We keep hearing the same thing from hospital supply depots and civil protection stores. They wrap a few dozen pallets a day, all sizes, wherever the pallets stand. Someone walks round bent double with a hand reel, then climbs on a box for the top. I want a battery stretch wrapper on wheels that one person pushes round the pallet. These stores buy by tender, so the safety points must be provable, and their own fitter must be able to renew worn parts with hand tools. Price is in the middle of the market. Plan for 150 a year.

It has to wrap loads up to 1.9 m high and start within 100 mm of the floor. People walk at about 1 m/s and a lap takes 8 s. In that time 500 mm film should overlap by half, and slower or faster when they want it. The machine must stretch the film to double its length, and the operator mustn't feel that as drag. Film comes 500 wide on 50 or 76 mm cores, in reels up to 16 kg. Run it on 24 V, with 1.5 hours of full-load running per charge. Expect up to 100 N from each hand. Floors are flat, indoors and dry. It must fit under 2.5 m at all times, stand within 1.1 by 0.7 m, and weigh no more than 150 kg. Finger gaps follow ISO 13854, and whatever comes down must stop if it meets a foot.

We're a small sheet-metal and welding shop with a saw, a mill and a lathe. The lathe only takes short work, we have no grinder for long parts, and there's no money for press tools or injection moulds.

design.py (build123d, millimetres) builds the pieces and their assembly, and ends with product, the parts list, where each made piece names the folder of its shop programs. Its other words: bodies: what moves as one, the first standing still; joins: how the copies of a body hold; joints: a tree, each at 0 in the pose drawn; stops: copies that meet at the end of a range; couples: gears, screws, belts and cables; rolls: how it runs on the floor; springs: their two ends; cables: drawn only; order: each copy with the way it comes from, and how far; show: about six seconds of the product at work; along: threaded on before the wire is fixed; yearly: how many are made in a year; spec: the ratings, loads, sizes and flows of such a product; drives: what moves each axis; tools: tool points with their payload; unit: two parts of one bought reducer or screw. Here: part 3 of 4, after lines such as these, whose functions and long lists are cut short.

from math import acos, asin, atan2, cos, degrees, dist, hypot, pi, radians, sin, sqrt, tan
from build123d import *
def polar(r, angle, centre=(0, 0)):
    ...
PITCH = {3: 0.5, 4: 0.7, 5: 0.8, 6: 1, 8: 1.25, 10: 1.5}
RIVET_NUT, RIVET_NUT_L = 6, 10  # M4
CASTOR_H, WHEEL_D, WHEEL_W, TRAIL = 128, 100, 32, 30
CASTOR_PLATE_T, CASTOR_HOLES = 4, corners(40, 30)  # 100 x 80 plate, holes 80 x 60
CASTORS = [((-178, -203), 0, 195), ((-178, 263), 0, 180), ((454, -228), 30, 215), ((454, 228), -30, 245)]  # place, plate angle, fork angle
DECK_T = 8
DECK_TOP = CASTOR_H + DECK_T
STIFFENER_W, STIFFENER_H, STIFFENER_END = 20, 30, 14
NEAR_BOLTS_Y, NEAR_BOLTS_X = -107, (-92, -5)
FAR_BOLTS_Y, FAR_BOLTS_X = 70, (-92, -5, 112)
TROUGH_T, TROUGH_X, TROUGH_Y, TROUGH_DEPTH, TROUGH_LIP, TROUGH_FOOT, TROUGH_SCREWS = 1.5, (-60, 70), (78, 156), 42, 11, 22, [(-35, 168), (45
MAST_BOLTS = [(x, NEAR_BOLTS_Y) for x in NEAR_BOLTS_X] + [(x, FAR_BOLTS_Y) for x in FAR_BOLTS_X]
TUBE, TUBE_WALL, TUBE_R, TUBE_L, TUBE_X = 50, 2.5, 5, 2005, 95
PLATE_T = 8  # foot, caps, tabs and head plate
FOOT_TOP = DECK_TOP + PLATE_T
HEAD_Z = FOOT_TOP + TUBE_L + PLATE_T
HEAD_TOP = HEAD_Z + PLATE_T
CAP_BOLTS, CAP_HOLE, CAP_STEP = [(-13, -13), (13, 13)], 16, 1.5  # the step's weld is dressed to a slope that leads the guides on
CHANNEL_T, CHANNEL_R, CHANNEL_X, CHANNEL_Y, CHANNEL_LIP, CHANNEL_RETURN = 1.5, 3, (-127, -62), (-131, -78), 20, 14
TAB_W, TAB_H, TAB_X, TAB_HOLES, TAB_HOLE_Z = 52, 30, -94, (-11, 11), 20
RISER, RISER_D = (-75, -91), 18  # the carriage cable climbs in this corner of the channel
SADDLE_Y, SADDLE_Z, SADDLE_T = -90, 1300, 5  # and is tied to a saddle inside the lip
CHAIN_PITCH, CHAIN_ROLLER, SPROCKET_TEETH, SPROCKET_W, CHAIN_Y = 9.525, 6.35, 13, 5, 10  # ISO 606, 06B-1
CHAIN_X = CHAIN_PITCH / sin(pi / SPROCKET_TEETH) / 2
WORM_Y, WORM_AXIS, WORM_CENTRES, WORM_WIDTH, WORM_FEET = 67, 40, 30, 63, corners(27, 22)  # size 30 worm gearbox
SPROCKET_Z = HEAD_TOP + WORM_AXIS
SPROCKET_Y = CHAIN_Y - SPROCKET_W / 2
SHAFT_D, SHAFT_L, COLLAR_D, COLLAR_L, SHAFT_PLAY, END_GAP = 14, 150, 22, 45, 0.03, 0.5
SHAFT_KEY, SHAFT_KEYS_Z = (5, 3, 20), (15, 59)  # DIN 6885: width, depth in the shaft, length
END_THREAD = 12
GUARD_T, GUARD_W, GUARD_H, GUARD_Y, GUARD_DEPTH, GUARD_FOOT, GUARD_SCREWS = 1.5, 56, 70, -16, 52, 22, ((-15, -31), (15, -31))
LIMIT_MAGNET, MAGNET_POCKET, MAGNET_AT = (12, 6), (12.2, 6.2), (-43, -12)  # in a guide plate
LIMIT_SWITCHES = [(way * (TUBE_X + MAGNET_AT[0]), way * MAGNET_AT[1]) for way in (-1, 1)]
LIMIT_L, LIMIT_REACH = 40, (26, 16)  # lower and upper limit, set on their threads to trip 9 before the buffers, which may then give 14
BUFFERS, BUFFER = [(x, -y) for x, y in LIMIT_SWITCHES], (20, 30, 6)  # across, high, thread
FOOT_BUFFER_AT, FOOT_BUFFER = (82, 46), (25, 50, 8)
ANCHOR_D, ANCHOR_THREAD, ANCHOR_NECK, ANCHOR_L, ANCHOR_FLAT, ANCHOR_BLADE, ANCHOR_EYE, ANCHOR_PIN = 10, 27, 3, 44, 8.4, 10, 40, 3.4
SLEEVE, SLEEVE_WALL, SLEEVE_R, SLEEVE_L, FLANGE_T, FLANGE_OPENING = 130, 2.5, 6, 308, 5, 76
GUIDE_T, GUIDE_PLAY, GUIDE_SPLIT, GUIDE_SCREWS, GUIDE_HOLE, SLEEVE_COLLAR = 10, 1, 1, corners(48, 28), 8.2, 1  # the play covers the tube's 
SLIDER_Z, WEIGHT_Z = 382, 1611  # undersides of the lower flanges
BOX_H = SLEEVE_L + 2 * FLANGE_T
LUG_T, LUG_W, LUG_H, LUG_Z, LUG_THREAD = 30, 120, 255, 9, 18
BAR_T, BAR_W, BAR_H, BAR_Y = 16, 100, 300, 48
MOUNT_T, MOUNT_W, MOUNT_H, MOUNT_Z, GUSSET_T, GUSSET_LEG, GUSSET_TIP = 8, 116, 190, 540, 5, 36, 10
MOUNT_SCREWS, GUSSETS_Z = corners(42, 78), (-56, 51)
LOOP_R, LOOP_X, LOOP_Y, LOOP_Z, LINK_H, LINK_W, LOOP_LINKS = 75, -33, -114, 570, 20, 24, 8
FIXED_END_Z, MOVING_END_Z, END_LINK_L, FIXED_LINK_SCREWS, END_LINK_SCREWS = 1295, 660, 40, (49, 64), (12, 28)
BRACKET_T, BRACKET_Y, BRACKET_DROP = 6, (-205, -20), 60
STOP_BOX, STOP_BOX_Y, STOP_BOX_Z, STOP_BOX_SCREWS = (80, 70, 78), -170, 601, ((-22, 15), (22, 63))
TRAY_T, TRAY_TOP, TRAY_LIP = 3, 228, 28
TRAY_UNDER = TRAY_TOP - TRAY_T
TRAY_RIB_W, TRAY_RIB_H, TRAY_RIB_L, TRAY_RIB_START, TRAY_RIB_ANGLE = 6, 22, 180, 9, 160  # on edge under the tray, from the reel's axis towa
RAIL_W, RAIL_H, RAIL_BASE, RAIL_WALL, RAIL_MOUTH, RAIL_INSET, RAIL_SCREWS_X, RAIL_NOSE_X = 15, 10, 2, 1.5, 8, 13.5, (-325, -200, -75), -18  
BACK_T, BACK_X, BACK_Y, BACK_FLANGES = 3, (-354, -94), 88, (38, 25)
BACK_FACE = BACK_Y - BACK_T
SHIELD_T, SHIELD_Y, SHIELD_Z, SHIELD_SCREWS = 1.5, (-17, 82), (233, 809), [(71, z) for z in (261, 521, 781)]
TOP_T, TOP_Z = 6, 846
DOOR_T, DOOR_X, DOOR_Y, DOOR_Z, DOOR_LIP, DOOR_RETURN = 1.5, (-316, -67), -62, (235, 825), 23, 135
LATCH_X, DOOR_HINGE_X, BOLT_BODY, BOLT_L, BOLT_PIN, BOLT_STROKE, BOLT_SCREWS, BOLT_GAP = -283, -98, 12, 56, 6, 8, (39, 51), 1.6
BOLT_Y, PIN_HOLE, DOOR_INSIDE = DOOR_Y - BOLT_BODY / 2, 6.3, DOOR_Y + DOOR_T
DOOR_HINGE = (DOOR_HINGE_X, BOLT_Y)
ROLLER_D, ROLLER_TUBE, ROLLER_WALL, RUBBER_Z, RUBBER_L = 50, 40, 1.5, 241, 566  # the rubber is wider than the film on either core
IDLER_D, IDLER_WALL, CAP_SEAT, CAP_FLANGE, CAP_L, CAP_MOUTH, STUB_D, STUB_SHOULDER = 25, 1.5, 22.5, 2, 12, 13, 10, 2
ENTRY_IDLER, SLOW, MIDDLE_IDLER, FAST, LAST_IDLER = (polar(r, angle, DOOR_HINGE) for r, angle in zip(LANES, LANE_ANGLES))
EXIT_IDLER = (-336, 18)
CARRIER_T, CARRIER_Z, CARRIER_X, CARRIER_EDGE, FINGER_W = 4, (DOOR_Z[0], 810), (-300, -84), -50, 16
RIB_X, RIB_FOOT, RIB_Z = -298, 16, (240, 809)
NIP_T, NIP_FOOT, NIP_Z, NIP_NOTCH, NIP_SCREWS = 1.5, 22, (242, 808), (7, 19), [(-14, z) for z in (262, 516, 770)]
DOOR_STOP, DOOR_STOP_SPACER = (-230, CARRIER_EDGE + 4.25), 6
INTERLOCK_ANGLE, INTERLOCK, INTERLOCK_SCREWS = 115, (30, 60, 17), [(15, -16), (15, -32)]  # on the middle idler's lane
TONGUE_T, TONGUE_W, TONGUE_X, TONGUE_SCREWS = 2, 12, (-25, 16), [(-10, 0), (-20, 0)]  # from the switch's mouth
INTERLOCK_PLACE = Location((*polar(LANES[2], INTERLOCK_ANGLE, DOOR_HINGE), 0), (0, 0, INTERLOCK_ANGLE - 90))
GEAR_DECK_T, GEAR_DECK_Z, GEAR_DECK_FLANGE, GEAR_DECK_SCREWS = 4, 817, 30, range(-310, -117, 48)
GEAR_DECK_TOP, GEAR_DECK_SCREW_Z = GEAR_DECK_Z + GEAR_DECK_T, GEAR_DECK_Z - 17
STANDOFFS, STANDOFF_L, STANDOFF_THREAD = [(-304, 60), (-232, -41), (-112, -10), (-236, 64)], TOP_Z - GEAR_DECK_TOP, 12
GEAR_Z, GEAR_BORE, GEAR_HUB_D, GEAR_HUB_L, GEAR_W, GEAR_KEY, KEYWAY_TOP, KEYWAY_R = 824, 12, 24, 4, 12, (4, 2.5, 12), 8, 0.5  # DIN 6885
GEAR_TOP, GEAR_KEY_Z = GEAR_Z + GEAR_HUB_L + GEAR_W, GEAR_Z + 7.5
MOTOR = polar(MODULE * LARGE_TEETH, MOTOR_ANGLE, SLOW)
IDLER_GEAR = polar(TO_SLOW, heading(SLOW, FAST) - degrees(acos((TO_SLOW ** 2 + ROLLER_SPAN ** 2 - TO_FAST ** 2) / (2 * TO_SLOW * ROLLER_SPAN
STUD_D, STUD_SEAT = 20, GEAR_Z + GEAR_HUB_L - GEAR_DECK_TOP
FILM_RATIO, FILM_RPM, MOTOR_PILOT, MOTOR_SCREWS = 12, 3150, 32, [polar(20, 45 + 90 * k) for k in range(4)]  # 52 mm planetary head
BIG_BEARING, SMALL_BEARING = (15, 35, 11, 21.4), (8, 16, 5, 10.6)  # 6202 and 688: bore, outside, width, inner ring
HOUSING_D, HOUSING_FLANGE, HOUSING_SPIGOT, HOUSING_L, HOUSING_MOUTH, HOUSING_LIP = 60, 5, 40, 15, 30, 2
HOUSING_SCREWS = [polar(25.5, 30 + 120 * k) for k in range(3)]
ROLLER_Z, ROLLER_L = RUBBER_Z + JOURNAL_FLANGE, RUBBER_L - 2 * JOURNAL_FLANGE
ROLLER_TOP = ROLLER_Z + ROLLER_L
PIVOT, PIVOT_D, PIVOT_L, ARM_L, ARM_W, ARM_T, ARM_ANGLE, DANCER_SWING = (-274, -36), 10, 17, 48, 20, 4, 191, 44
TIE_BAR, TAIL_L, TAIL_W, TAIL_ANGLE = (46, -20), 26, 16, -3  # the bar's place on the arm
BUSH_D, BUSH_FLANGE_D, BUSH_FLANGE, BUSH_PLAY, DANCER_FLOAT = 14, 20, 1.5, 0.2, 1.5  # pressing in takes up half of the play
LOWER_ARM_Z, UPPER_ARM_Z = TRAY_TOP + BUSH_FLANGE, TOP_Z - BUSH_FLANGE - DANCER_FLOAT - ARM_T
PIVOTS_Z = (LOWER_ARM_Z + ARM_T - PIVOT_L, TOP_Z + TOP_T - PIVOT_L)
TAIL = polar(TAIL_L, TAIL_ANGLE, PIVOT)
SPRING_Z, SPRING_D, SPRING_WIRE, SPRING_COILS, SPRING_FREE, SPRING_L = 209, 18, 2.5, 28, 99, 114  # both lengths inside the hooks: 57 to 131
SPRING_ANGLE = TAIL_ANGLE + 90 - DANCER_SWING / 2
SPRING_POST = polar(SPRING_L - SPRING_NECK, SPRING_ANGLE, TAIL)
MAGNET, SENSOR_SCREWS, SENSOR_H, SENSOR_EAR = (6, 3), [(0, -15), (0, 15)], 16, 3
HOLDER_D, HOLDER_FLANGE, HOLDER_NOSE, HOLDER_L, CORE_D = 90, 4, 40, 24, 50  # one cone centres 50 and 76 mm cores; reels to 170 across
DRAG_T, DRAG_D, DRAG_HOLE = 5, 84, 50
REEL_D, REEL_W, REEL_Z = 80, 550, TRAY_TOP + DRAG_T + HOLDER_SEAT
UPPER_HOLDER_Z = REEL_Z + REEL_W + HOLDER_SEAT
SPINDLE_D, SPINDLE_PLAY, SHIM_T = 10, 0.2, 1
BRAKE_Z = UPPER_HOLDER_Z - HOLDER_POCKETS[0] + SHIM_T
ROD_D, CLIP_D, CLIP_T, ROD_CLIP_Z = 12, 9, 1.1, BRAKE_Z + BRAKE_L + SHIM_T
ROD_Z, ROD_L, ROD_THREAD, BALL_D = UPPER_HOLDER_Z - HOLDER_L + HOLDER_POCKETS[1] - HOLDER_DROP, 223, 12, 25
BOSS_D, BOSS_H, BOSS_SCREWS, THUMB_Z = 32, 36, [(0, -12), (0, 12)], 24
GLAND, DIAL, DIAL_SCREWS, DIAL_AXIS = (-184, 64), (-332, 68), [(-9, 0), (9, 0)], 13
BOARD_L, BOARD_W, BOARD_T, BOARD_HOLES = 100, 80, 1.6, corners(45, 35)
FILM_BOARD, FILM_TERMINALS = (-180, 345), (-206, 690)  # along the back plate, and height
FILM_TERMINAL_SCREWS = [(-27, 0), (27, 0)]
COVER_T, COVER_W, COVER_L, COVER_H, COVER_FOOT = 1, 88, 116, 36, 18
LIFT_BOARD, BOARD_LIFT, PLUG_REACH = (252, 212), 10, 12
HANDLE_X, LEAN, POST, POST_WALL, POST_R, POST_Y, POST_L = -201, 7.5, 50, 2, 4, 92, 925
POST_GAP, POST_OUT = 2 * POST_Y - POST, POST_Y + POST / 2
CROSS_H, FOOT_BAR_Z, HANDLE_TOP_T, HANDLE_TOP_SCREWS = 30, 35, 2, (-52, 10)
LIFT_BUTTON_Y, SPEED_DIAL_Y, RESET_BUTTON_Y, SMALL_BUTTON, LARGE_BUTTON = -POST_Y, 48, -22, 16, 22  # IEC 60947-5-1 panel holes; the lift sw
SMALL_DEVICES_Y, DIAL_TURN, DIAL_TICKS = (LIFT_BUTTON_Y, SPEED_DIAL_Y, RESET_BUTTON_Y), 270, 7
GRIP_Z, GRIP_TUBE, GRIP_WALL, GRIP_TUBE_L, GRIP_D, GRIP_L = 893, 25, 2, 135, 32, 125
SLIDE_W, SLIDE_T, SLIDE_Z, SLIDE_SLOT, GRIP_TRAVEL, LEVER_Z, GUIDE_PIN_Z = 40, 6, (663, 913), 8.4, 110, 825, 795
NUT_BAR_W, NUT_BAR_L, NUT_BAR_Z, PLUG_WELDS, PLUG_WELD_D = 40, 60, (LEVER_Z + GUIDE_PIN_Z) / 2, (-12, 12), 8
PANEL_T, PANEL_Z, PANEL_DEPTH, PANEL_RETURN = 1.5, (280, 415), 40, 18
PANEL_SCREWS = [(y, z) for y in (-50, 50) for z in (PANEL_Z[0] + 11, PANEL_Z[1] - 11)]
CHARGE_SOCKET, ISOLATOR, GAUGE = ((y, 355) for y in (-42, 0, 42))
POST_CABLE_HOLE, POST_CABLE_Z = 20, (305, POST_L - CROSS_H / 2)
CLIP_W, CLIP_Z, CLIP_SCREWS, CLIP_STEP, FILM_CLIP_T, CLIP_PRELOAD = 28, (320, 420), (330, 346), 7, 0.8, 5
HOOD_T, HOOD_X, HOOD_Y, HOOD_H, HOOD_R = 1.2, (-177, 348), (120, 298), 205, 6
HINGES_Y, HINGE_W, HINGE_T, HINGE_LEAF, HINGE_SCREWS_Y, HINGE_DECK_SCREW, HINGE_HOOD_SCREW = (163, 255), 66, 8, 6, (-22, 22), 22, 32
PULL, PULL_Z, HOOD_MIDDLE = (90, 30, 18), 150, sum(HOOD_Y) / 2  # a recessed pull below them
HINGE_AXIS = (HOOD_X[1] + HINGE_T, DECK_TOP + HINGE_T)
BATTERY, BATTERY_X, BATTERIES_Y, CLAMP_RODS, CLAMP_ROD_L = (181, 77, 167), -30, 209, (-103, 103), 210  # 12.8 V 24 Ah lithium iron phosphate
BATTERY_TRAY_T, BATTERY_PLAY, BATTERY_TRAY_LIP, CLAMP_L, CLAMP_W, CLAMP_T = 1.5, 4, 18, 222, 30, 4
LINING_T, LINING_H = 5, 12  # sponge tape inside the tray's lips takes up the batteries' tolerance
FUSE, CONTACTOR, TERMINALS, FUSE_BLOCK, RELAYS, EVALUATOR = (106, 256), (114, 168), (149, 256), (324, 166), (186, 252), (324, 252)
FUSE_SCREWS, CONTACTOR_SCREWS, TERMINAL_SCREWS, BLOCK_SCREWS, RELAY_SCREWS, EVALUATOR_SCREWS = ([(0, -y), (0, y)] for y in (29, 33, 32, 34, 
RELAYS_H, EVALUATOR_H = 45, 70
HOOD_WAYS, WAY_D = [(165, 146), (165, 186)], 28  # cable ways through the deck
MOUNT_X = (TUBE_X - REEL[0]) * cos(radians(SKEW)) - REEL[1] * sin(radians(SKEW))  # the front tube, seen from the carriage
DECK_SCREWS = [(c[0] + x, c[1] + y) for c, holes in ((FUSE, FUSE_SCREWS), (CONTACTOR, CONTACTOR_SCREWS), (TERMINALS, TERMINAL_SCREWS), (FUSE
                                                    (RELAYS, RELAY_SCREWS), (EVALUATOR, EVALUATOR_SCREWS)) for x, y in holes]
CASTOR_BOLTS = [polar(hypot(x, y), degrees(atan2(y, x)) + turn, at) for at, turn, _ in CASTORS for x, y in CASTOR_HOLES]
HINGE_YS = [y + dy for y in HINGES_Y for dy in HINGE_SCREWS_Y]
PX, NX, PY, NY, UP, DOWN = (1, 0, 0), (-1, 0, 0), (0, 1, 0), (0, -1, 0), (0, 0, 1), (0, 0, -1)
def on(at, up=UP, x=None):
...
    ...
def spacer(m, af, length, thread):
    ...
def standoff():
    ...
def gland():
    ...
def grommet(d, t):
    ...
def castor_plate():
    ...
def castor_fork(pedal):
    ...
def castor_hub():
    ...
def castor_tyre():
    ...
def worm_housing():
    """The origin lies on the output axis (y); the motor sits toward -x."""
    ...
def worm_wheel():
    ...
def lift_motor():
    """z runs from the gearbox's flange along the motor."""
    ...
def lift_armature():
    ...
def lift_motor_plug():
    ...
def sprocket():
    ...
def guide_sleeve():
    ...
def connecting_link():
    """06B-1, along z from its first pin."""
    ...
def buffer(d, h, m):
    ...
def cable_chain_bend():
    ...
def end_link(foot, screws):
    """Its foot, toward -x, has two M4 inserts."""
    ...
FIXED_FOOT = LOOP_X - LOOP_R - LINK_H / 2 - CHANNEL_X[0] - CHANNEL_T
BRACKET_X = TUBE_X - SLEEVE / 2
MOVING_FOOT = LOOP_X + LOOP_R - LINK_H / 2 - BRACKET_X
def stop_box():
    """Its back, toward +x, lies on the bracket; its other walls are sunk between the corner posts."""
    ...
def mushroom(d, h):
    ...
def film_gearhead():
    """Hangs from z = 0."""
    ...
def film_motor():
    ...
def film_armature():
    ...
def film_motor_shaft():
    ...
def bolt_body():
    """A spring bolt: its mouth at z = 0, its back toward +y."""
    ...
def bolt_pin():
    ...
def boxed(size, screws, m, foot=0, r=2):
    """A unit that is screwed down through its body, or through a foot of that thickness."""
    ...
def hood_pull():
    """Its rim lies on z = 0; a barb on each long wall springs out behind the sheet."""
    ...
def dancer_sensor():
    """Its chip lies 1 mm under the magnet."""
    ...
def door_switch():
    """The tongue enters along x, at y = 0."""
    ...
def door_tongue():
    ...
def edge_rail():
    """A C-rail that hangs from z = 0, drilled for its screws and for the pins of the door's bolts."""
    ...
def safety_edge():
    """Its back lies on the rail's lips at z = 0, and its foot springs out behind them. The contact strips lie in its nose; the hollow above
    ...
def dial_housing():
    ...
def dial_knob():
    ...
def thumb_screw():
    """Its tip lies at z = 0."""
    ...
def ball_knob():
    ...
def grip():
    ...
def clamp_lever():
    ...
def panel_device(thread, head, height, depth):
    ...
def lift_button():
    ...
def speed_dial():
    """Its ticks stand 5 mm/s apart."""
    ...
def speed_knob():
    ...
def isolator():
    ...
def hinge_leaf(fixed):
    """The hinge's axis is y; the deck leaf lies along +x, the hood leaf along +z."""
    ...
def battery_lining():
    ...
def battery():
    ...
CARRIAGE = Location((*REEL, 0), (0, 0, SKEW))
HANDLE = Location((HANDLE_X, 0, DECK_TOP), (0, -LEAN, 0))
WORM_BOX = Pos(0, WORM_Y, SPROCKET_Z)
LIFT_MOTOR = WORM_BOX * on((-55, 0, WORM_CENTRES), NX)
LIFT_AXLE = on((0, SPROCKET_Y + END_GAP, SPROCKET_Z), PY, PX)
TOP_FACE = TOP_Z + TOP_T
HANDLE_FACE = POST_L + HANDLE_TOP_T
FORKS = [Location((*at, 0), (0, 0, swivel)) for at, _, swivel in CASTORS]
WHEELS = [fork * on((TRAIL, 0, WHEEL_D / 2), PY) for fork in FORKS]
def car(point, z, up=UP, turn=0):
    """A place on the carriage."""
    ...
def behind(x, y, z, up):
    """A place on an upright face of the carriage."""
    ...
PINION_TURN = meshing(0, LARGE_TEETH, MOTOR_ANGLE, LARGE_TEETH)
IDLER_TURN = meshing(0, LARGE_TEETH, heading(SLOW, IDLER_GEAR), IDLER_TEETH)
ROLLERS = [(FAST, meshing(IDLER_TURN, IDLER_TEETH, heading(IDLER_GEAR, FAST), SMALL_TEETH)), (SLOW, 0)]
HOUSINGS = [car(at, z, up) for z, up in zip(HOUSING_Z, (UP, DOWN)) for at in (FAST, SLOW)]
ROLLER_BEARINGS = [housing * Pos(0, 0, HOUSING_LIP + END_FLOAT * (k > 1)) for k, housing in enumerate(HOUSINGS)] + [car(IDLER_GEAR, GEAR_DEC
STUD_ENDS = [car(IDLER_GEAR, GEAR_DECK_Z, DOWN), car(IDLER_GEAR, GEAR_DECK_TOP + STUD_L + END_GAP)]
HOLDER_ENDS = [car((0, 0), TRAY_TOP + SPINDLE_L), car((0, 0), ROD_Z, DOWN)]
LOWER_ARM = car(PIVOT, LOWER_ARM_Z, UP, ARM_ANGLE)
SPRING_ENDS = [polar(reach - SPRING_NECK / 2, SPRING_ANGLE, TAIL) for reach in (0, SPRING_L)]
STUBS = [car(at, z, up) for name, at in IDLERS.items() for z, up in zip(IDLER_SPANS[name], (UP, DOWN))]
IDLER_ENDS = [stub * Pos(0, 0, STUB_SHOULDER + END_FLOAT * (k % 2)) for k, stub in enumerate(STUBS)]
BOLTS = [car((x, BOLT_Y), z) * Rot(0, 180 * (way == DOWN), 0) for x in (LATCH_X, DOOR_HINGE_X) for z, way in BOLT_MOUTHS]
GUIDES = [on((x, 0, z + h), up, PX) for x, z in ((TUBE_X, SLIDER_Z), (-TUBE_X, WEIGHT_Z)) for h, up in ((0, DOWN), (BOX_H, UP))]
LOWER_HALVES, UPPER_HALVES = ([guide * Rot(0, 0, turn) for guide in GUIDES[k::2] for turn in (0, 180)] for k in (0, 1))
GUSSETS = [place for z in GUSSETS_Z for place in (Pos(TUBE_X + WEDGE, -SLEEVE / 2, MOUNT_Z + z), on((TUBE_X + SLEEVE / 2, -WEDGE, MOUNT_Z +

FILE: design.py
ANCHORS = [(CHAIN_X, CHAIN_Y, SLIDER_Z + BOX_H - FLANGE_T - 10), (-CHAIN_X, CHAIN_Y, WEIGHT_Z + LUG_Z + LUG_H - 15)]
BATTERY_Z = DECK_TOP + BATTERY_TRAY_T
BATTERIES = [Location((BATTERY_X, BATTERIES_Y + way * BATTERY[1] / 2, BATTERY_Z), (0, 0, turn)) for way, turn in ((-1, 0), (1, 180))]
CLAMP_ENDS = [Pos(BATTERY_X + x, BATTERIES_Y, BATTERY_Z + BATTERY[2] + CLAMP_T) for x in CLAMP_RODS]
PANEL_FACE = -PANEL_DEPTH / 2 - PANEL_T
BOARDS = [Pos(*LIFT_BOARD, DECK_TOP + BOARD_LIFT), CARRIAGE * on((FILM_BOARD[0], BACK_FACE - BOARD_LIFT, FILM_BOARD[1]), NY, NX)]

if __name__ == "__main__":
    def many(part, places):
        return [place * part for place in places]

    def at_height(points, z, up=UP):
        return [on((x, y, z), up) for x, y in points]

    assembly = Compound(children=[
        Pos(0, 0, CASTOR_H) * make_deck(),  # Deck-1
        *many(castor_plate(), [Location((*at, 0), (0, 0, turn)) for at, turn, _ in CASTORS]),  # Castor plate
        *many(castor_fork(True), FORKS[:2]),  # Braked castor fork
        *many(castor_fork(False), FORKS[2:]),  # Castor fork
        *many(castor_hub(), WHEELS),  # Castor wheel
        *many(castor_tyre(), WHEELS),  # Castor tyre
        *many(screw("hex", 8, 12), at_height(CASTOR_BOLTS, CASTOR_H - CASTOR_PLATE_T, DOWN)),  # Castor bolt
        Pos(0, NEAR_BOLTS_Y, CASTOR_H - STIFFENER_H) * make_near_stiffener(),  # Near stiffener-1
        Pos(0, FAR_BOLTS_Y, CASTOR_H - STIFFENER_H) * make_far_stiffener(),  # Far stiffener-1
        Pos(0, 0, CASTOR_H) * make_cable_trough(),  # Cable trough-1
        *many(screw("button", 4, 8), at_height(TROUGH_SCREWS, CASTOR_H - TROUGH_T, DOWN)),  # Trough screw
        Pos(0, 0, DECK_TOP) * make_mast_foot(),  # Mast foot-1
        Pos(*RISER, FOOT_TOP) * grommet(RISER_D, PLATE_T + DECK_T),  # Riser grommet-1
        Pos(TUBE_X, 0, FOOT_TOP) * make_mast_tube(),  # Mast tube-1
        Pos(-TUBE_X, 0, FOOT_TOP) * make_rear_tube(),  # Rear tube-1

        *many(make_tube_cap(), [Pos(x, 0, FOOT_TOP + TUBE_L) for x in (TUBE_X, -TUBE_X)]),  # Tube cap
        *many(make_channel_tab(), [on((TAB_X, CHANNEL_Y[1], z), PY, x) for z, x in ((FOOT_TOP, NX), (HEAD_Z, PX))]),  # Channel tab
        *many(ring(10.5, 20, 2), at_height(MAST_BOLTS, FOOT_TOP)),  # Mast washer
        *many(screw("hex", 10, 35), at_height(MAST_BOLTS, FOOT_TOP + 2)),  # Mast bolt
        Pos(0, 0, FOOT_TOP) * make_cable_channel(),  # Cable channel-1
        *many(screw("button", 6, 10), [on((x, CHANNEL_Y[1] - CHANNEL_T, z), NY) for x, z in CHANNEL_SCREWS]),  # Channel screw
        on((CHANNEL_X[1] - CHANNEL_T, SADDLE_Y, SADDLE_Z), NX) * ring(4, 10, SADDLE_T),  # Cable saddle-1
        on((CHANNEL_X[1], SADDLE_Y, SADDLE_Z), PX) * screw("button", 4, 6),  # Saddle screw-1
        Pos(0, 0, HEAD_Z) * make_head_plate(),  # Head plate-1
        *many(screw("hex", 8, 16), at_height(around((TUBE_X, 0), CAP_BOLTS) + around((-TUBE_X, 0), CAP_BOLTS), HEAD_TOP)),  # Head bolt
        Pos(-TUBE_X, 0, HEAD_TOP) * grommet(CAP_HOLE, 2 * PLATE_T),  # Head grommet-1
        WORM_BOX * worm_housing(),  # Worm gearbox-1
        WORM_BOX * on((0, 0, 0), PY, PX) * worm_wheel(),  # Worm wheel-1
        LIFT_MOTOR * lift_motor(),  # Lift motor-1
        LIFT_MOTOR * plain((9.1, 0.1), (15, 0.1), (15, 0), (80, 0), (80, 7), (66, 12), (9.1, 12)),  # Lift motor flange-1
        LIFT_MOTOR * plain((9.1, 138), (67, 138), (67, 147), (61, 150), (0, 150), (0, 146.1), (9.1, 146.1)),  # Lift motor end shield-1
        LIFT_MOTOR * lift_armature(),  # Lift armature-1
        WORM_BOX * Pos(-189, 0, WORM_CENTRES - 33.5) * lift_motor_plug(),  # Lift motor plug-1
        *many(screw("cap", 6, 16), at_height(around((0, WORM_Y), WORM_FEET), HEAD_Z, DOWN)),  # Gearbox screw
        LIFT_AXLE * make_lift_shaft(),  # Lift shaft-1
        *many(key(SHAFT_KEY), [LIFT_AXLE * Pos(SHAFT_D / 2 - SHAFT_KEY[1], 0, z) for z in SHAFT_KEYS_Z]),  # Lift key
        LIFT_AXLE * Pos(0, 0, -END_GAP) * sprocket(),  # Sprocket-1
        on((0, SPROCKET_Y, SPROCKET_Z), NY) * ring(5.3, 20, 1.5),  # Sprocket washer-1
        on((0, SPROCKET_Y - 1.5, SPROCKET_Z), NY) * screw("cap", 5, 12),  # Sprocket screw-1
        on((0, GUARD_Y, HEAD_TOP), PY, NX) * make_chain_guard(),  # Chain guard-1
        *many(screw("button", 5, 8), at_height(GUARD_SCREWS, HEAD_TOP + GUARD_T)),  # Guard screw
        *many(stud(12, LIMIT_L), [on((*at, HEAD_Z - reach), DOWN) for at, reach in zip(LIMIT_SWITCHES, LIMIT_REACH)]),  # Limit switch
        *many(nut(12, 18, 6), at_height(LIMIT_SWITCHES, HEAD_TOP)),  # Limit switch nut
        *many(buffer(*BUFFER), at_height(BUFFERS, HEAD_Z, DOWN)),  # Buffer
        Pos(*FOOT_BUFFER_AT, FOOT_TOP) * buffer(*FOOT_BUFFER),  # Foot buffer-1
        *many(make_sleeve(), [Pos(TUBE_X, 0, SLIDER_Z + FLANGE_T), Pos(-TUBE_X, 0, WEIGHT_Z + FLANGE_T)]),  # Sleeve
        *many(make_sleeve_flange(), [Pos(TUBE_X, 0, SLIDER_Z), Pos(-TUBE_X, 0, WEIGHT_Z), Pos(-TUBE_X, 0, WEIGHT_Z + BOX_H - FLANGE_T)]),  # Sleeve flange
        Pos(TUBE_X, 0, SLIDER_Z + BOX_H - FLANGE_T) * make_anchor_flange(),  # Anchor flange-1
        *many(make_guide_plate(), LOWER_HALVES),  # Guide plate
        *many(make_guide_plate(), UPPER_HALVES),  # Upper guide plate
        *many(magnet(LIMIT_MAGNET), [half * Pos(*MAGNET_AT) for half in UPPER_HALVES[::3]]),  # Limit magnet
        *many(guide_sleeve(), [guide * Pos(x, y, 0) for guide in GUIDES for x, y in GUIDE_SCREWS]),  # Guide sleeve
        *many(screw("button", 5, 16), [guide * Pos(x, y, GUIDE_T + SLEEVE_COLLAR) for guide in GUIDES for x, y in GUIDE_SCREWS]),  # Guide screw
        Pos(LUG_X, 0, WEIGHT_Z + LUG_Z) * make_weight_lug(),  # Weight lug-1
        *many(make_weight_bar(), [Pos(-TUBE_X, y, WEIGHT_Z + FLANGE_T) for y in (-BAR_Y, BAR_Y)]),  # Weight bar
        *many(make_chain_anchor(), [Pos(*at) for at in ANCHORS]),  # Chain anchor
        *many(connecting_link(), [Pos(x, y, z + ANCHOR_EYE) for x, y, z in ANCHORS]),  # Connecting link
        *many(nut(8, 13, 6.8), [on((CHAIN_X, CHAIN_Y, SLIDER_Z + BOX_H), UP, PY), on((CHAIN_X, CHAIN_Y, SLIDER_Z + BOX_H - FLANGE_T), DOWN, PY), on((-CHAIN_X, CHAIN_Y, WEIGHT_Z + LUG_Z + LUG_H), UP, PY)]),  # Anchor nut
        behind(MOUNT_X, BACK_Y, MOUNT_Z, PY) * make_mount_plate(),  # Mount plate-1
        *many(make_gusset(), GUSSETS),  # Gusset
        on((BRACKET_X - BRACKET_T, 0, MOVING_END_Z), PX, PY) * make_cable_bracket(),  # Cable bracket-1
        Pos(LOOP_X - LOOP_R, LOOP_Y, FIXED_END_Z) * end_link(FIXED_FOOT, FIXED_LINK_SCREWS),  # Fixed end link-1
        Pos(LOOP_X + LOOP_R, LOOP_Y, MOVING_END_Z) * end_link(MOVING_FOOT, END_LINK_SCREWS),  # Moving end link-1
        Pos(LOOP_X, LOOP_Y, LOOP_Z) * cable_chain_bend(),  # Cable chain bend-1
        *many(screw("button", 4, 10), [on((CHANNEL_X[0], LOOP_Y, FIXED_END_Z + z), NX) for z in FIXED_LINK_SCREWS]),  # Fixed link screw
        *many(screw("button", 4, 12), [on((BRACKET_X - BRACKET_T, LOOP_Y, MOVING_END_Z + z), NX) for z in END_LINK_SCREWS]),  # Moving link screw
        Pos(BRACKET_X - BRACKET_T, STOP_BOX_Y, STOP_BOX_Z) * stop_box(),  # Stop box-1
        Pos(BRACKET_X - BRACKET_T - STOP_BOX[0] / 2, STOP_BOX_Y, STOP_BOX_Z + STOP_BOX[2] + 20) * mushroom(62, 20),  # Carriage stop button-1
        *many(screw("button", 4, 12), [on((BRACKET_X, STOP_BOX_Y + y, STOP_BOX_Z + z), PX) for y, z in STOP_BOX_SCREWS]),  # Stop box screw
        car((0, 0), TRAY_UNDER) * make_tray(),  # Tray-1
        car(polar(TRAY_RIB_START, TRAY_RIB_ANGLE), TRAY_UNDER - TRAY_RIB_H, UP, TRAY_RIB_ANGLE) * make_tray_rib(),  # Tray rib-1
        car((0, 0), TRAY_UNDER) * edge_rail(),  # Edge rail-1
        *many(screw("button", 4, 5), [car(at, TRAY_UNDER - RAIL_BASE, DOWN) for at in RAIL_SCREWS]),  # Rail screw
        car((0, 0), TRAY_UNDER - RAIL_H) * safety_edge(),  # Safety edge-1
        car((0, 0), TRAY_TOP) * make_back_plate(),  # Back plate-1
        CARRIAGE * on((BACK_X[1], 0, 0), PX, PY) * make_motor_shield(),  # Motor shield-1
        *many(screw("button", 3, 5), [behind(BACK_X[1] + SHIELD_T, y, z, PX) for y, z in SHIELD_SCREWS]),  # Shield screw
        car((LAST_IDLER[0], BACK_FACE), 0) * make_nip_guard(),  # Nip guard-1
        *many(screw("button", 3, 5), [behind(x, BACK_FACE - NIP_T, z, NY) for x, z in NIP_GUARD_SCREWS]),  # Nip guard screw
        *many(screw("cap", 8, 12), [behind(x, BACK_FACE, z, NY) for x, z in around((MOUNT_X, MOUNT_Z), MOUNT_SCREWS)]),  # Mount screw
        car((0, 0), GEAR_DECK_Z) * make_gear_deck(),  # Gear deck-1
        car((0, 0), GEAR_DECK_TOP) * make_gear_guard(),  # Gear guard-1
        car(GLAND, GEAR_DECK_TOP) * grommet(GEAR_DECK_CABLE, GEAR_DECK_T),  # Gear deck grommet-1
        car(TRAY_CABLE, TRAY_TOP) * grommet(CABLE_HOLE, TRAY_T),  # Tray grommet-1
        *many(screw("button", 4, 8), [behind(x, BACK_Y, GEAR_DECK_SCREW_Z, PY) for x in GEAR_DECK_SCREWS]),  # Gear deck screw
        *many(standoff(), [car(at, GEAR_DECK_TOP) for at in STANDOFFS]),  # Standoff
        *many(screw("button", 6, 12), [car(at, GEAR_DECK_Z, DOWN) for at in STANDOFFS]),  # Standoff screw
        car((0, 0), TOP_Z) * make_top_plate(),  # Top plate-1
        *many(screw("flat", 6, 16), [car(at, TOP_FACE) for at in STANDOFFS]),  # Top plate screw
        *many(make_bearing_housing(), HOUSINGS),  # Bearing housing
        *many(screw("button", 4, 8), [housing * Pos(x, y, HOUSING_FLANGE + t) for housing, t in zip(HOUSINGS, (TRAY_T, TRAY_T, GEAR_DECK_T, GEAR_DECK_T)) for x, y in HOUSING_SCREWS]),  # Housing screw
        *many(ring(BIG_BEARING[3] + 0.5, *BIG_BEARING[1:3]), ROLLER_BEARINGS),  # Roller bearing outer
        *many(ring(BIG_BEARING[0], BIG_BEARING[3], BIG_BEARING[2]), ROLLER_BEARINGS),  # Roller bearing inner
        *many(make_roller_tube(), [car(at, ROLLER_Z) for at, _ in ROLLERS]),  # Roller tube
        *many(make_roller_sleeve(), [car(at, RUBBER_Z) for at, _ in ROLLERS]),  # Roller sleeve
        *many(make_lower_journal(), [car(at, ROLLER_Z, DOWN) for at, _ in ROLLERS]),  # Lower journal
        *many(make_drive_journal(), [car(at, ROLLER_TOP, UP, turn) for at, turn in ROLLERS]),  # Drive journal
        *many(key(GEAR_KEY), [car(at, GEAR_KEY_Z, UP, turn) * Pos(GEAR_BORE / 2 - GEAR_KEY[1], 0, 0) for at, turn in ROLLERS]),  # Gear key
        car(FAST, GEAR_Z, UP, ROLLERS[0][1]) * make_small_gear(),  # Small gear-1
        *many(make_large_gear(), [car(SLOW, GEAR_Z), car(MOTOR, GEAR_Z, UP, PINION_TURN)]),  # Large gear
        car(IDLER_GEAR, GEAR_DECK_TOP + STUD_SEAT, UP, IDLER_TURN) * make_idler_gear(),  # Idler gear-1
        car(IDLER_GEAR, GEAR_DECK_TOP) * make_gear_stud(),  # Gear stud-1
        *many(ring(5.3, 20, 1.5), STUD_ENDS + HOLDER_ENDS),  # End washer
        *many(screw("button", 5, 10), [end * Pos(0, 0, 1.5) for end in STUD_ENDS + HOLDER_ENDS]),  # End screw
        *many(ring(4.3, 16, 1.5), [car(at, GEAR_TOP) for at in (FAST, SLOW, MOTOR)]),  # Gear washer
        *many(screw("button", 4, 12), [car(at, GEAR_TOP + 1.5) for at in (FAST, SLOW, MOTOR)]),  # Gear screw
        car(MOTOR, GEAR_DECK_Z) * film_gearhead(),  # Film gearhead-1
        car(MOTOR, GEAR_DECK_Z) * film_motor(),  # Film motor-1
        car(MOTOR, GEAR_DECK_Z) * film_armature(),  # Film armature-1
        car(MOTOR, GEAR_DECK_Z, UP, PINION_TURN) * film_motor_shaft(),  # Film motor shaft-1
        *many(screw("cap", 4, 12), [car(at, GEAR_DECK_TOP) for at in around(MOTOR, MOTOR_SCREWS)]),  # Motor screw
        IDLER_ENDS[0] * Pos(0, 0, CAP_FLANGE) * make_dancer_tube(),  # Dancer tube-1
        IDLER_ENDS[2] * Pos(0, 0, CAP_FLANGE) * make_exit_tube(),  # Exit tube-1
        *many(make_entry_tube(), [end * Pos(0, 0, CAP_FLANGE) for end in IDLER_ENDS[4::2]]),  # Entry tube
        *many(make_idler_stub(), STUBS),  # Idler stub
        *many(make_idler_cap(), IDLER_ENDS),  # Idler cap
        *many(ring(SMALL_BEARING[3] + 0.4, *SMALL_BEARING[1:3]), IDLER_ENDS),  # Idler bearing outer
        *many(ring(SMALL_BEARING[0], SMALL_BEARING[3], SMALL_BEARING[2]), IDLER_ENDS),  # Idler bearing inner
        *many(screw("flat", 4, 12), [stub * on((0, 0, -t), DOWN) for stubs, t in ((STUBS[:2], ARM_T), (STUBS[4:], CARRIER_T)) for stub in stubs]),  # Idler screw
        car(EXIT_IDLER, TOP_FACE) * screw("flat", 4, 12),  # Idler top screw-1
        car(EXIT_IDLER, TRAY_UNDER, DOWN) * screw("button", 4, 12),  # Idler foot screw-1
        *many(make_dancer_shaft(), [car(PIVOT, z) for z in PIVOTS_Z]),  # Dancer shaft
        LOWER_ARM * make_dancer_arm(),  # Dancer arm-1
        car(PIVOT, UPPER_ARM_Z, UP, ARM_ANGLE) * make_upper_dancer_arm(),  # Upper dancer arm-1
        LOWER_ARM * Pos(*TIE_BAR) * make_tie_bar(),  # Tie bar-1
        *many(make_dancer_bush(), [car(PIVOT, LOWER_ARM_Z, DOWN), car(PIVOT, TOP_Z - BUSH_FLANGE)]),  # Dancer bush
        car(PIVOT, PIVOTS_Z[0]) * magnet(MAGNET),  # Dancer magnet-1
        car(PIVOT, TRAY_UNDER, DOWN) * dancer_sensor(),  # Dancer sensor-1
        *many(screw("button", 3, 6), [car(at, TRAY_UNDER - SENSOR_EAR, DOWN) for at in around(PIVOT, SENSOR_SCREWS)]),  # Sensor screw
        *many(make_spring_post(), [car(TAIL, LOWER_ARM_Z, DOWN), car(SPRING_POST, TRAY_UNDER, DOWN)]),  # Spring post
        car(TAIL, LOWER_ARM_Z + ARM_T) * screw("flat", 4, 12),  # Tail screw-1
        car(SPRING_POST, TRAY_TOP) * screw("button", 4, 10),  # Post screw-1
        CARRIAGE * on((*SPRING_ENDS[0], SPRING_Z), (*polar(1, SPRING_ANGLE), 0)) * make_dancer_spring(),  # Dancer spring-1
        car(DOOR_STOP, TRAY_TOP) * ring(5.3, 8, DOOR_STOP_SPACER),  # Door stop spacer-1
        car(DOOR_STOP, TRAY_TOP + DOOR_STOP_SPACER) * screw("cap", 5, 10),  # Door stop screw-1
        behind(0, DOOR_Y, DOOR_Z[1], PY) * make_door(),  # Door-1
        behind(RIB_X, DOOR_INSIDE, RIB_Z[1], PY) * make_door_rib(),  # Door rib-1
        car((0, 0), CARRIER_Z[0]) * make_lower_carrier(),  # Lower carrier-1
        car((0, 0), CARRIER_Z[1]) * make_upper_carrier(),  # Upper carrier-1
        *many(clinch_nut(4, 7.9), [behind(x, DOOR_INSIDE, z, PY) for x, z in DOOR_SCREWS]),  # Door nut
        *many(bolt_body(), BOLTS),  # Spring bolt
        *many(bolt_pin(), BOLTS),  # Bolt pin
        *many(screw("button", 4, 16), [behind(x, DOOR_Y - BOLT_BODY, z, NY) for x, z in DOOR_SCREWS]),  # Door screw
        car(DOOR_HINGE, TRAY_TOP) * ring(6.4, 12, BOLT_GAP),  # Door washer-1
        car((0, 0), TRAY_TOP) * INTERLOCK_PLACE * door_switch(),  # Door switch-1
        car((0, 0), CARRIER_Z[0]) * INTERLOCK_PLACE * door_tongue(),  # Door tongue-1
        *many(screw("button", 4, 6), [car(at, CARRIER_Z[0] - TONGUE_T, DOWN) for at in at_interlock(TONGUE_SCREWS)]),  # Tongue screw
        *many(screw("cap", 4, 20), [car(at, TRAY_TOP + INTERLOCK[2]) for at in at_interlock(INTERLOCK_SCREWS)]),  # Door switch screw
        car((0, 0), TRAY_TOP) * make_reel_spindle(),  # Reel spindle-1
        car((0, 0), TRAY_UNDER, DOWN) * screw("cap", 5, 12),  # Spindle screw-1
        car((0, 0), TRAY_TOP) * make_drag_disc(),  # Drag disc-1
        *many(make_core_holder(), [car((0, 0), TRAY_TOP + DRAG_T), car((0, 0), UPPER_HOLDER_Z, DOWN)]),  # Core holder
        car((0, 0), ROD_CLIP_Z) * e_clip(),  # Holder clip-1
        car((0, 0), ROD_CLIP_Z - SHIM_T) * ring(ROD_D + 0.1, 18, SHIM_T),  # Spring shim-1
        car((0, 0), BRAKE_Z) * make_brake_spring(),  # Brake spring-1
        car((0, 0), BRAKE_Z - SHIM_T) * ring(SPINDLE_D + 0.1, 16, SHIM_T),  # Thrust shim-1
        car((0, 0), REEL_Z) * ring(CORE_D, REEL_D, REEL_W),  # Film reel-1
        car((0, 0), ROD_Z) * make_holder_rod(),  # Holder rod-1
        car((0, 0), ROD_Z + ROD_L - ROD_THREAD) * ball_knob(),  # Ball knob-1
        car((0, 0), TOP_FACE) * make_rod_boss(),  # Rod boss-1
        *many(screw("flat", 4, 12), [car(at, TOP_Z, DOWN) for at in BOSS_SCREWS]),  # Boss screw
        car((ROD_D / 2, 0), TOP_FACE + THUMB_Z, PX) * thumb_screw(),  # Thumb screw-1
        car(GLAND, TOP_FACE) * gland(),  # Gland-1
        car(DIAL, TOP_FACE) * dial_housing(),  # Tension dial-1
        car(DIAL, TOP_FACE + DIAL_AXIS, PY) * dial_knob(),  # Tension knob-1
        *many(screw("button", 4, 12), [car(at, TOP_Z, DOWN) for at in around(DIAL, DIAL_SCREWS)]),  # Dial screw
        *many(make_drive_board(), BOARDS),  # Drive board
        *many(spacer(3, 5.5, BOARD_LIFT, 6), [board * Pos(x, y, -BOARD_LIFT) for board in BOARDS for x, y in BOARD_HOLES]),  # Board spacer
        *many(screw("button", 3, 6), [board * Pos(x, y, BOARD_T) for board in BOARDS for x, y in BOARD_HOLES]),  # Board screw
        BOARDS[1] * Pos(0, 0, -BOARD_LIFT) * make_board_cover(),  # Board cover-1
        *many(screw("button", 3, 5), [behind(x, BACK_FACE - COVER_T, z, NY) for x, z in COVER_SCREWS]),  # Cover screw
        behind(FILM_TERMINALS[0], BACK_FACE, FILM_TERMINALS[1], NY) * boxed((40, 28, 20), FILM_TERMINAL_SCREWS, 3, 3),  # Carriage terminals-1
        *many(screw("button", 3, 6), [behind(x, BACK_FACE - 3, z, NY) for x, z in around(FILM_TERMINALS, FILM_TERMINAL_SCREWS)]),  # Terminal screw
        HANDLE * Pos(0, -POST_Y, 0) * make_near_post(),  # Near post-1
        HANDLE * Pos(0, POST_Y, 0) * make_far_post(),  # Far post-1
        HANDLE * Pos(0, 0, POST_L - CROSS_H / 2) * make_cross_bar(),  # Cross bar-1
        HANDLE * Pos(0, 0, FOOT_BAR_Z) * make_foot_bar(),  # Foot bar-1
        HANDLE * make_panel(),  # Panel-1
        *many(clinch_nut(4, 7.9), [HANDLE * on((PANEL_T - PANEL_DEPTH / 2, y, z), PX) for y, z in PANEL_SCREWS]),  # Panel nut
        HANDLE * on((PANEL_FACE, 0, 0), PX, PY) * make_panel_cover(),  # Panel cover-1
        *many(screw("button", 4, 8), [HANDLE * on((PANEL_FACE, y, z), NX) for y, z in PANEL_SCREWS]),  # Panel screw
        HANDLE * on((PANEL_FACE, *ISOLATOR), NX) * isolator(),  # Isolator-1
        HANDLE * on((PANEL_FACE, *GAUGE), NX) * panel_device(LARGE_BUTTON, 30, 4, 24),  # Charge gauge-1
        HANDLE * on((PANEL_FACE, *CHARGE_SOCKET), NX) * panel_device(LARGE_BUTTON, 30, 8, 24),  # Charging socket-1
        HANDLE * Pos(0, 0, POST_L) * make_handle_top(),  # Handle top-1
        *many(screw("button", 4, 10), [HANDLE * Pos(0, y, HANDLE_FACE) for y in HANDLE_TOP_SCREWS]),  # Handle top screw
        HANDLE * Pos(0, POST_Y, HANDLE_FACE) * panel_device(LARGE_BUTTON, 35, 23, 45),  # Emergency stop collar-1

        HANDLE * Pos(0, POST_Y, HANDLE_FACE + 23) * mushroom(40, 15),  # Emergency stop button-1
        HANDLE * Pos(0, LIFT_BUTTON_Y, HANDLE_FACE) * lift_button(),  # Lift switch-1
        HANDLE * Pos(0, SPEED_DIAL_Y, HANDLE_FACE) * speed_dial(),  # Speed dial-1
        HANDLE * Pos(0, SPEED_DIAL_Y, HANDLE_FACE) * speed_knob(),  # Speed knob-1
        HANDLE * Pos(0, RESET_BUTTON_Y, HANDLE_FACE) * panel_device(SMALL_BUTTON, 22, 5, 22),  # Reset button-1
        *many(nut(LARGE_BUTTON, 26, 4), [HANDLE * on((0, POST_Y, POST_L), DOWN)] + [HANDLE * on((-PANEL_DEPTH / 2, *at), PX) for at in (ISOLATOR, GAUGE, CHARGE_SOCKET)]),  # Large panel nut
        *many(nut(SMALL_BUTTON, 19, 3), [HANDLE * on((0, y, POST_L), DOWN) for y in SMALL_DEVICES_Y]),  # Small panel nut
        *many(make_grip_tube(), [HANDLE * on((0, -POST_OUT, GRIP_Z), NY), HANDLE * on((0, POST_OUT + SLIDE_T, GRIP_Z), PY)]),  # Grip tube
        *many(grip(), [HANDLE * on((0, way[1] * (y + GRIP_TUBE_L - GRIP_L + 3), GRIP_Z), way) for y, way in ((POST_OUT, NY), (POST_OUT + SLIDE_T, PY))]),  # Grip
        HANDLE * on((0, POST_OUT, 0), PY, NX) * make_grip_slide(),  # Grip slide-1
        HANDLE * on((0, POST_OUT - POST_WALL, NUT_BAR_Z), NY, PX) * make_nut_bar(),  # Nut bar-1
        *many(ring(4, RIVET_NUT, RIVET_NUT_L), [HANDLE * on((0, y, POST_L), DOWN) for y in HANDLE_TOP_SCREWS] + [HANDLE * on((0, -POST_OUT, z), PY) for z in CLIP_SCREWS]),  # Rivet nut
        *many(grommet(POST_CABLE_HOLE, POST_WALL), [HANDLE * on((0, POST_GAP / 2, POST_CABLE_Z[0]), NY)] + [HANDLE * on((0, way[1] * (POST_GAP / 2 + POST_WALL), POST_CABLE_Z[1]), way) for way in (PY, NY)]),  # Post grommet
        HANDLE * on((0, POST_OUT + SLIDE_T, GUIDE_PIN_Z), PY) * stud(8, 16),  # Slide guide pin-1
        HANDLE * on((0, POST_OUT + SLIDE_T, LEVER_Z), PY, DOWN) * clamp_lever(),  # Clamp lever-1
        HANDLE * Pos(0, -POST_OUT, 0) * make_film_clip(),  # Film clip-1
        *many(screw("button", 4, 8), [HANDLE * on((0, -POST_OUT - FILM_CLIP_T, z), NY) for z in CLIP_SCREWS]),  # Clip screw
        Pos(0, 0, DECK_TOP) * make_hood(),  # Hood-1
        *many(make_hood_side(), [on((0, y, DECK_TOP), NY, PX) for y in (HOOD_Y[0] + HOOD_T, HOOD_Y[1])]),  # Hood side
        on((HOOD_X[0], HOOD_MIDDLE, DECK_TOP + PULL_Z), NX, NY) * hood_pull(),  # Hood pull-1
        *many(hinge_leaf(True), [Pos(HINGE_AXIS[0], y, HINGE_AXIS[1]) for y in HINGES_Y]),  # Deck leaf
        *many(hinge_leaf(False), [Pos(HINGE_AXIS[0], y, HINGE_AXIS[1]) for y in HINGES_Y]),  # Hood leaf
        *many(screw("flat", 5, 12), [Pos(HINGE_AXIS[0] + HINGE_DECK_SCREW, y, DECK_TOP + HINGE_LEAF) for y in HINGE_YS]),  # Deck leaf screw
        *many(screw("flat", 5, 10), [on((HOOD_X[1] + HINGE_LEAF, y, HINGE_AXIS[1] + HINGE_HOOD_SCREW), PX) for y in HINGE_YS]),  # Hood leaf screw
        *many(clinch_nut(5, 8.7), [on((HOOD_X[1] - HOOD_T, y, HINGE_AXIS[1] + HINGE_HOOD_SCREW), NX) for y in HINGE_YS]),  # Hood nut
        Pos(BATTERY_X, BATTERIES_Y, DECK_TOP) * make_battery_tray(),  # Battery tray-1
        Pos(BATTERY_X, BATTERIES_Y, DECK_TOP + BATTERY_TRAY_LIP - LINING_H) * battery_lining(),  # Battery lining-1
        *many(battery(), BATTERIES),  # Battery
        *many(stud(6, CLAMP_ROD_L), [Pos(BATTERY_X + x, BATTERIES_Y, CASTOR_H - 10 + CLAMP_ROD_L) for x in CLAMP_RODS]),  # Clamp rod
        *many(nut(6, 10, 5.2), [on((BATTERY_X + x, BATTERIES_Y, z), up) for z, up in ((DECK_TOP, UP), (CASTOR_H, DOWN)) for x in CLAMP_RODS]),  # Rod nut
        Pos(BATTERY_X, BATTERIES_Y, BATTERY_Z + BATTERY[2]) * make_battery_clamp(),  # Battery clamp-1
        *many(ring(6.4, 12, 1.6), CLAMP_ENDS),  # Clamp washer
        *many(lock_nut(), [end * Pos(0, 0, 1.6) for end in CLAMP_ENDS]),  # Clamp nut
        Pos(*FUSE, DECK_TOP) * boxed((22, 44, 28), FUSE_SCREWS, 4, 3),  # Main fuse-1
        Pos(*CONTACTOR, DECK_TOP) * boxed((45, 52, 62), CONTACTOR_SCREWS, 4, 3),  # Contactor-1
        Pos(*TERMINALS, DECK_TOP) * boxed((44, 50, 20), TERMINAL_SCREWS, 4, 3),  # Terminal strip-1
        Pos(*FUSE_BLOCK, DECK_TOP) * boxed((30, 54, 32), BLOCK_SCREWS, 4, 3),  # Fuse block-1
        Pos(*RELAYS, DECK_TOP) * boxed((24, 58, RELAYS_H), RELAY_SCREWS, 4, 3),  # Travel relays-1
        Pos(*EVALUATOR, DECK_TOP) * boxed((22.5, 58, EVALUATOR_H), EVALUATOR_SCREWS, 4, 3),  # Edge evaluator-1
        *many(screw("button", 4, 10), at_height(DECK_SCREWS, DECK_TOP + 3)),  # Unit screw
        *many(grommet(WAY_D, DECK_T), at_height(HOOD_WAYS, DECK_TOP) + at_height([(HANDLE_X, POST_Y), (-TUBE_X, 0)], CASTOR_H, DOWN)),  # Deck grommet
    ])


# ---------------------------------------------------------------- product
def n(name, *which):
    """Copies of a piece: the first, a count from 1, or from and to."""
    first, last = (1, *which, 1)[:2] if len(which) < 2 else which
    return [f"{name}-{k}" for k in range(first, last + 1)]


def one(name, k):
    return n(name, k, k)


def xyz(place):
    return [round(v, 3) for v in place.position]


def car_at(point, z):
    return xyz(car(point, z))


def handle_at(x, y, z):
    return xyz(HANDLE * Pos(x, y, z))


def toward(place, way):
    return [round(v, 6) for v in (place * Pos(*way)).position - place.position]


ALONG, INWARD, OUTWARD = (toward(CARRIAGE, way) for way in (PX, PY, NY))
POST_UP, POST_DOWN, POST_FRONT, POST_BACK = (toward(HANDLE, way) for way in (UP, DOWN, PX, NX))
BLUE, GREEN, ZINC = "#232a78 paint", "#35b597 plastic", "zinc steel"
S235, DC01, C45, FREE_CUTTING, AL, STAINLESS = "mild steel S235", "steel DC01", "steel C45", "free-cutting steel 11SMnPb30", "aluminium 6061-T6", "stainless steel 304"


def thread(male, d, a, b, pitch=None):
    return {"male": male, "d": d, "pitch": pitch or PITCH[d], "from": list(a), "to": list(b)}


def unit(name, material, finish, grams, *threads, **more):
    return {"bought": name, "material": material, "finish": finish, "grams": grams, **({"threads": list(threads)} if threads else {}), **more}


MADE = {
    (S235, BLUE): ["Deck", "Sleeve", "Sleeve flange", "Anchor flange", "Weight lug", "Weight bar", "Mount plate", "Gusset", "Cable bracket", "Tray", "Tray rib", "Back plate", "Near post", "Far post", "Cross bar",
                   "Foot bar", "Nut bar", "Lower carrier", "Upper carrier"],
    (DC01, BLUE): ["Door", "Door rib", "Panel", "Panel cover", "Hood", "Hood side", "Battery tray"],
    (S235, ZINC): ["Near stiffener", "Far stiffener", "Mast foot", "Mast tube", "Rear tube", "Tube cap", "Channel tab", "Head plate", "Grip tube", "Grip slide", "Handle top", "Battery clamp",
                   "Lower journal", "Drive journal"],
    (S235, "grey steel"): ["Roller tube"],
    (STAINLESS, "stainless steel"): ["Dancer shaft", "Dancer arm", "Upper dancer arm", "Tie bar"],
    (S235, "black paint"): ["Gear deck", "Gear guard"],
    ("galvanised steel DX51D", ZINC): ["Cable channel", "Chain guard", "Board cover", "Motor shield", "Nip guard", "Cable trough"],
    (C45, ZINC): ["Lift shaft", "Chain anchor"],
    (C45, "blackened steel"): ["Small gear", "Large gear", "Idler gear"],
    (FREE_CUTTING, ZINC): ["Idler stub", "Gear stud", "Spring post", "Reel spindle", "Holder rod", "Rod boss"],
    (AL, "aluminium"): ["Bearing housing", "Idler cap", "Dancer tube", "Exit tube", "Entry tube"],
    ("aluminium 5052-H32", "aluminium"): ["Top plate"],
    ("stainless spring steel 301", "stainless steel"): ["Film clip"],
    ("acetal (POM)", "black plastic"): ["Core holder", "Dancer bush"],
    ("HDPE", GREEN): ["Guide plate"],
    ("HDPE", "white plastic"): ["Upper guide plate"],
    ("rubber NBR", "dark grey rubber"): ["Roller sleeve"],
    ("felt", "grey felt"): ["Drag disc"],
    ("spring steel", "spring steel"): ["Dancer spring", "Brake spring"],
    ("FR4", "green"): ["Drive board"],
}
STANDARD = {
    "ISO4017 M8x12": ["Castor bolt"], "ISO4017 M8x16": ["Head bolt"], "ISO4017 M10x35": ["Mast bolt"], "ISO7089 M10": ["Mast washer"],
    "ISO4762 M4x12": ["Motor screw"], "ISO4762 M4x20": ["Door switch screw"], "ISO4762 M5x10": ["Door stop screw"], "ISO4762 M5x12": ["Sprocket screw", "Spindle screw"],
    "ISO4762 M6x16": ["Gearbox screw"], "ISO4762 M8x12": ["Mount screw"],
    "ISO7380 M3x5": ["Cover screw", "Shield screw", "Nip guard screw"], "ISO7380 M3x6": ["Board screw", "Sensor screw", "Terminal screw"], "ISO7380 M4x5": ["Rail screw"],
    "ISO7380 M4x6": ["Saddle screw", "Tongue screw"], "ISO7380 M4x8": ["Panel screw", "Clip screw", "Gear deck screw", "Trough screw", "Housing screw"], "ISO7380 M4x10": ["Fixed link screw", "Handle top screw", "Unit screw", "Post screw"],
    "ISO7380 M4x12": ["Gear screw", "Dial screw", "Moving link screw", "Stop box screw", "Idler foot screw"], "ISO7380 M4x16": ["Door screw"],
    "ISO7380 M5x8": ["Guard screw"], "ISO7380 M5x10": ["End screw"], "ISO7380 M5x16": ["Guide screw"], "ISO7380 M6x10": ["Channel screw"], "ISO7380 M6x12": ["Standoff screw"],
    "ISO10642 M4x12": ["Boss screw", "Idler screw", "Idler top screw", "Tail screw"], "ISO10642 M5x10": ["Hood leaf screw"], "ISO10642 M5x12": ["Deck leaf screw"], "ISO10642 M6x16": ["Top plate screw"],
    "ISO4026 M8x16": ["Slide guide pin"], "MAGNET 12x6": ["Limit magnet"],
    "ISO4032 M6": ["Rod nut"], "ISO4032 M8": ["Anchor nut"], "ISO4035 M12x1": ["Limit switch nut"], "ISO7040 M6": ["Clamp nut"], "ISO7089 M6": ["Clamp washer"], f"ROD M6x{CLAMP_ROD_L}": ["Clamp rod"],
    "CLINCH M4": ["Door nut", "Panel nut"], "CLINCH M5": ["Hood nut"], "NYLON M6": ["Door washer"], "DIN6799 9": ["Holder clip"],
    "BEARING 6202": ["Roller bearing outer", "Roller bearing inner"], "BEARING 688": ["Idler bearing outer", "Idler bearing inner"],
}
CASTOR = "swivel castor 100 x 32, polyurethane tread, plate 100 x 80, 120 kg"
LIFT_UNIT = "worm gearbox motor, size 30, 80:1, self-locking, brushed 24 V 80 W 1800 rpm, suppressed"
FILM_UNIT = "motor with planetary gearbox 12:1, brushed 24 V 150 W 3150 rpm, suppressed"
SPRING_BOLT, HINGE, DIAL_UNIT = "spring bolt 6 mm, 8 mm stroke", "friction hinge 66 x 86, polyamide, 4 N m", "potentiometer 10k in a housing, with friction and knob"
STOP_UNIT, E_STOP = "palm stop button in an enclosure, latching, 1 NC, 24 V 4 A", "emergency stop button 22 mm, latching, 1 NC, 24 V 4 A"
SPEED_UNIT = "panel potentiometer 16 mm, 10k, with friction, scale and knob"
INTERLOCK_UNIT = "guard interlock switch with tongue for hinged doors, positive opening, 24 V 2 A"
PA, CAST = "PA6-GF30", "aluminium A380"
panel_thread = lambda d, depth: thread(True, d, (0, 0, 0), (0, 0, -depth), 1)
BOUGHT = {
    "Castor plate": unit(CASTOR, S235, ZINC, 250),
    "Braked castor fork": unit(CASTOR, S235, ZINC, 340),
    "Castor fork": unit(CASTOR, S235, ZINC, 260),
    "Castor wheel": unit(CASTOR, "PA6", "grey plastic", 130),
    "Castor tyre": unit(CASTOR, "TPU", "#9c3f28 rubber", 75),
    "Worm gearbox": unit(LIFT_UNIT, CAST, "aluminium", 800, *[thread(False, 6, (x, y, -WORM_AXIS), (x, y, 12 - WORM_AXIS)) for x, y in WORM_FEET]),
    "Worm wheel": unit(LIFT_UNIT, "phosphor bronze", "bronze", 300),
    "Lift motor": unit(LIFT_UNIT, S235, "black paint", 900),
    "Lift motor flange": unit(LIFT_UNIT, CAST, "aluminium", 120),
    "Lift motor end shield": unit(LIFT_UNIT, CAST, "aluminium", 100),
    "Lift armature": unit(LIFT_UNIT, C45, "steel", 750),
    "Lift motor plug": unit(LIFT_UNIT, PA, "grey plastic", 30),
    "Sprocket": unit("hub sprocket 06B-1, 13 teeth, bore 14 with keyway", C45, "blackened steel", 120),
    "Connecting link": unit("chain connecting link 06B-1 with spring clip", C45, "blackened steel", 4),
    "Guide sleeve": unit("flanged spacer sleeve 5.3 x 8 x 10", FREE_CUTTING, ZINC, 2),
    "Lift key": unit("parallel key DIN 6885 A 5 x 5 x 20", C45, "steel", 4),
    "Gear key": unit("parallel key DIN 6885 A 4 x 4 x 12", C45, "steel", 2),
    "Sprocket washer": unit("mudguard washer 5.3 x 20 x 1.5", S235, ZINC, 3),
    "End washer": unit("mudguard washer 5.3 x 20 x 1.5", S235, ZINC, 3),
    "Spring shim": unit("shim ring DIN 988, 12 x 18 x 1", S235, "steel", 1),
    "Thrust shim": unit("shim ring DIN 988, 10 x 16 x 1", S235, "steel", 1),
    "Door stop spacer": unit("spacer sleeve 5.3 x 8 x 6", FREE_CUTTING, ZINC, 1),
    "Cable saddle": unit("cable tie saddle with M4 insert", "PA6", "white plastic", 1, thread(False, 4, (0, 0, 0), (0, 0, SADDLE_T))),
    "Gear washer": unit("mudguard washer 4.3 x 16 x 1.5", S235, ZINC, 2),
    "Limit switch": unit("magnetic limit switch M12 x 40, 5 mT, PNP NC, 24 V", "brass C360", "nickel", 20, thread(True, 12, (0, 0, 0), (0, 0, -LIMIT_L), 1)),
    "Buffer": unit("rubber buffer 20 x 30, 70 Shore A, with M6 stud", "rubber NR", "grey rubber", 16, thread(True, BUFFER[2], (0, 0, 0), (0, 0, -PLATE_T))),
    "Foot buffer": unit("rubber buffer 25 x 50 with M8 stud", "rubber NR", "black rubber", 35, thread(True, 8, (0, 0, 0), (0, 0, -PLATE_T))),
    "Head grommet": unit("rubber cable bush for a 16 hole, 16 long", "rubber EPDM", "black rubber", 2),
    "Gear deck grommet": unit("rubber grommet for a 16 hole in 4 mm", "rubber EPDM", "black rubber", 1),
    "Tray grommet": unit("rubber grommet for a 14 hole", "rubber EPDM", "black rubber", 1),
    "Deck grommet": unit("rubber grommet for a 28 hole", "rubber EPDM", "black rubber", 3),
    "Post grommet": unit("rubber grommet for a 20 hole", "rubber EPDM", "black rubber", 1),
    "Riser grommet": unit("rubber cable bush for an 18 hole, 16 long", "rubber EPDM", "black rubber", 2),
    "Fixed end link": unit("cable chain 20 x 24, fixed end link", PA, "black plastic", 15, *[thread(False, 4, (-FIXED_FOOT - LINK_H / 2, 0, z), (-6, 0, z)) for z in FIXED_LINK_SCREWS]),
    "Moving end link": unit("cable chain 20 x 24, moving end link", PA, "black plastic", 12, *[thread(False, 4, (-MOVING_FOOT - LINK_H / 2, 0, z), (-4, 0, z)) for z in END_LINK_SCREWS]),
    "Cable chain bend": unit("cable chain 20 x 24, R75, 36 links", PA, "black plastic", 240),
    "Stop box": unit(STOP_UNIT, "PC", "#e4e2da plastic", 220, *[thread(False, 4, (0, y, z), (-10, y, z)) for y, z in STOP_BOX_SCREWS]),
    "Carriage stop button": unit(STOP_UNIT, "PC", "#d9352a plastic", 30),
    "Standoff": unit("hexagon spacer M6 x 25, female at both ends", FREE_CUTTING, ZINC, 24, *[thread(False, 6, (0, 0, z), (0, 0, abs(z - STANDOFF_THREAD))) for z in (0, STANDOFF_L)]),
    "Board spacer": unit("hexagon spacer M3 x 10, male and female", "brass C360", "nickel", 2, thread(True, 3, (0, 0, 0), (0, 0, -6)), thread(False, 3, (0, 0, BOARD_LIFT), (0, 0, 3.5))),
    "Film gearhead": unit(FILM_UNIT, C45, "steel", 600, *[thread(False, 4, (x, y, 0), (x, y, -10)) for x, y in MOTOR_SCREWS]),
    "Film motor": unit(FILM_UNIT, S235, "black paint", 800),
    "Film armature": unit(FILM_UNIT, C45, "steel", 600),
    "Film motor shaft": unit(FILM_UNIT, C45, "steel", 100, thread(False, 4, (0, 0, GEAR_TOP - END_GAP - GEAR_DECK_Z), (0, 0, GEAR_TOP - END_GAP - GEAR_DECK_Z - END_THREAD))),
    "Dancer sensor": unit("Hall angle sensor, 5 V, analogue", PA, "black plastic", 15),
    "Dancer magnet": unit("NdFeB disc magnet 6 x 3, magnetised across its diameter", "NdFeB", "nickel", 0.6),
    "Door switch": unit(INTERLOCK_UNIT, PA, "black plastic", 50),
    "Door tongue": unit(INTERLOCK_UNIT, STAINLESS, "stainless steel", 7),
    "Edge rail": unit("C-rail 15 x 10 for safety edges, mitred and drilled", "aluminium 6063-T6", "aluminium", 145),
    "Safety edge": unit("safety edge 15 x 30, ISO 13856-2, snap-in foot, made up as a frame, 8k2 end resistor", "rubber EPDM", "black rubber", 300),
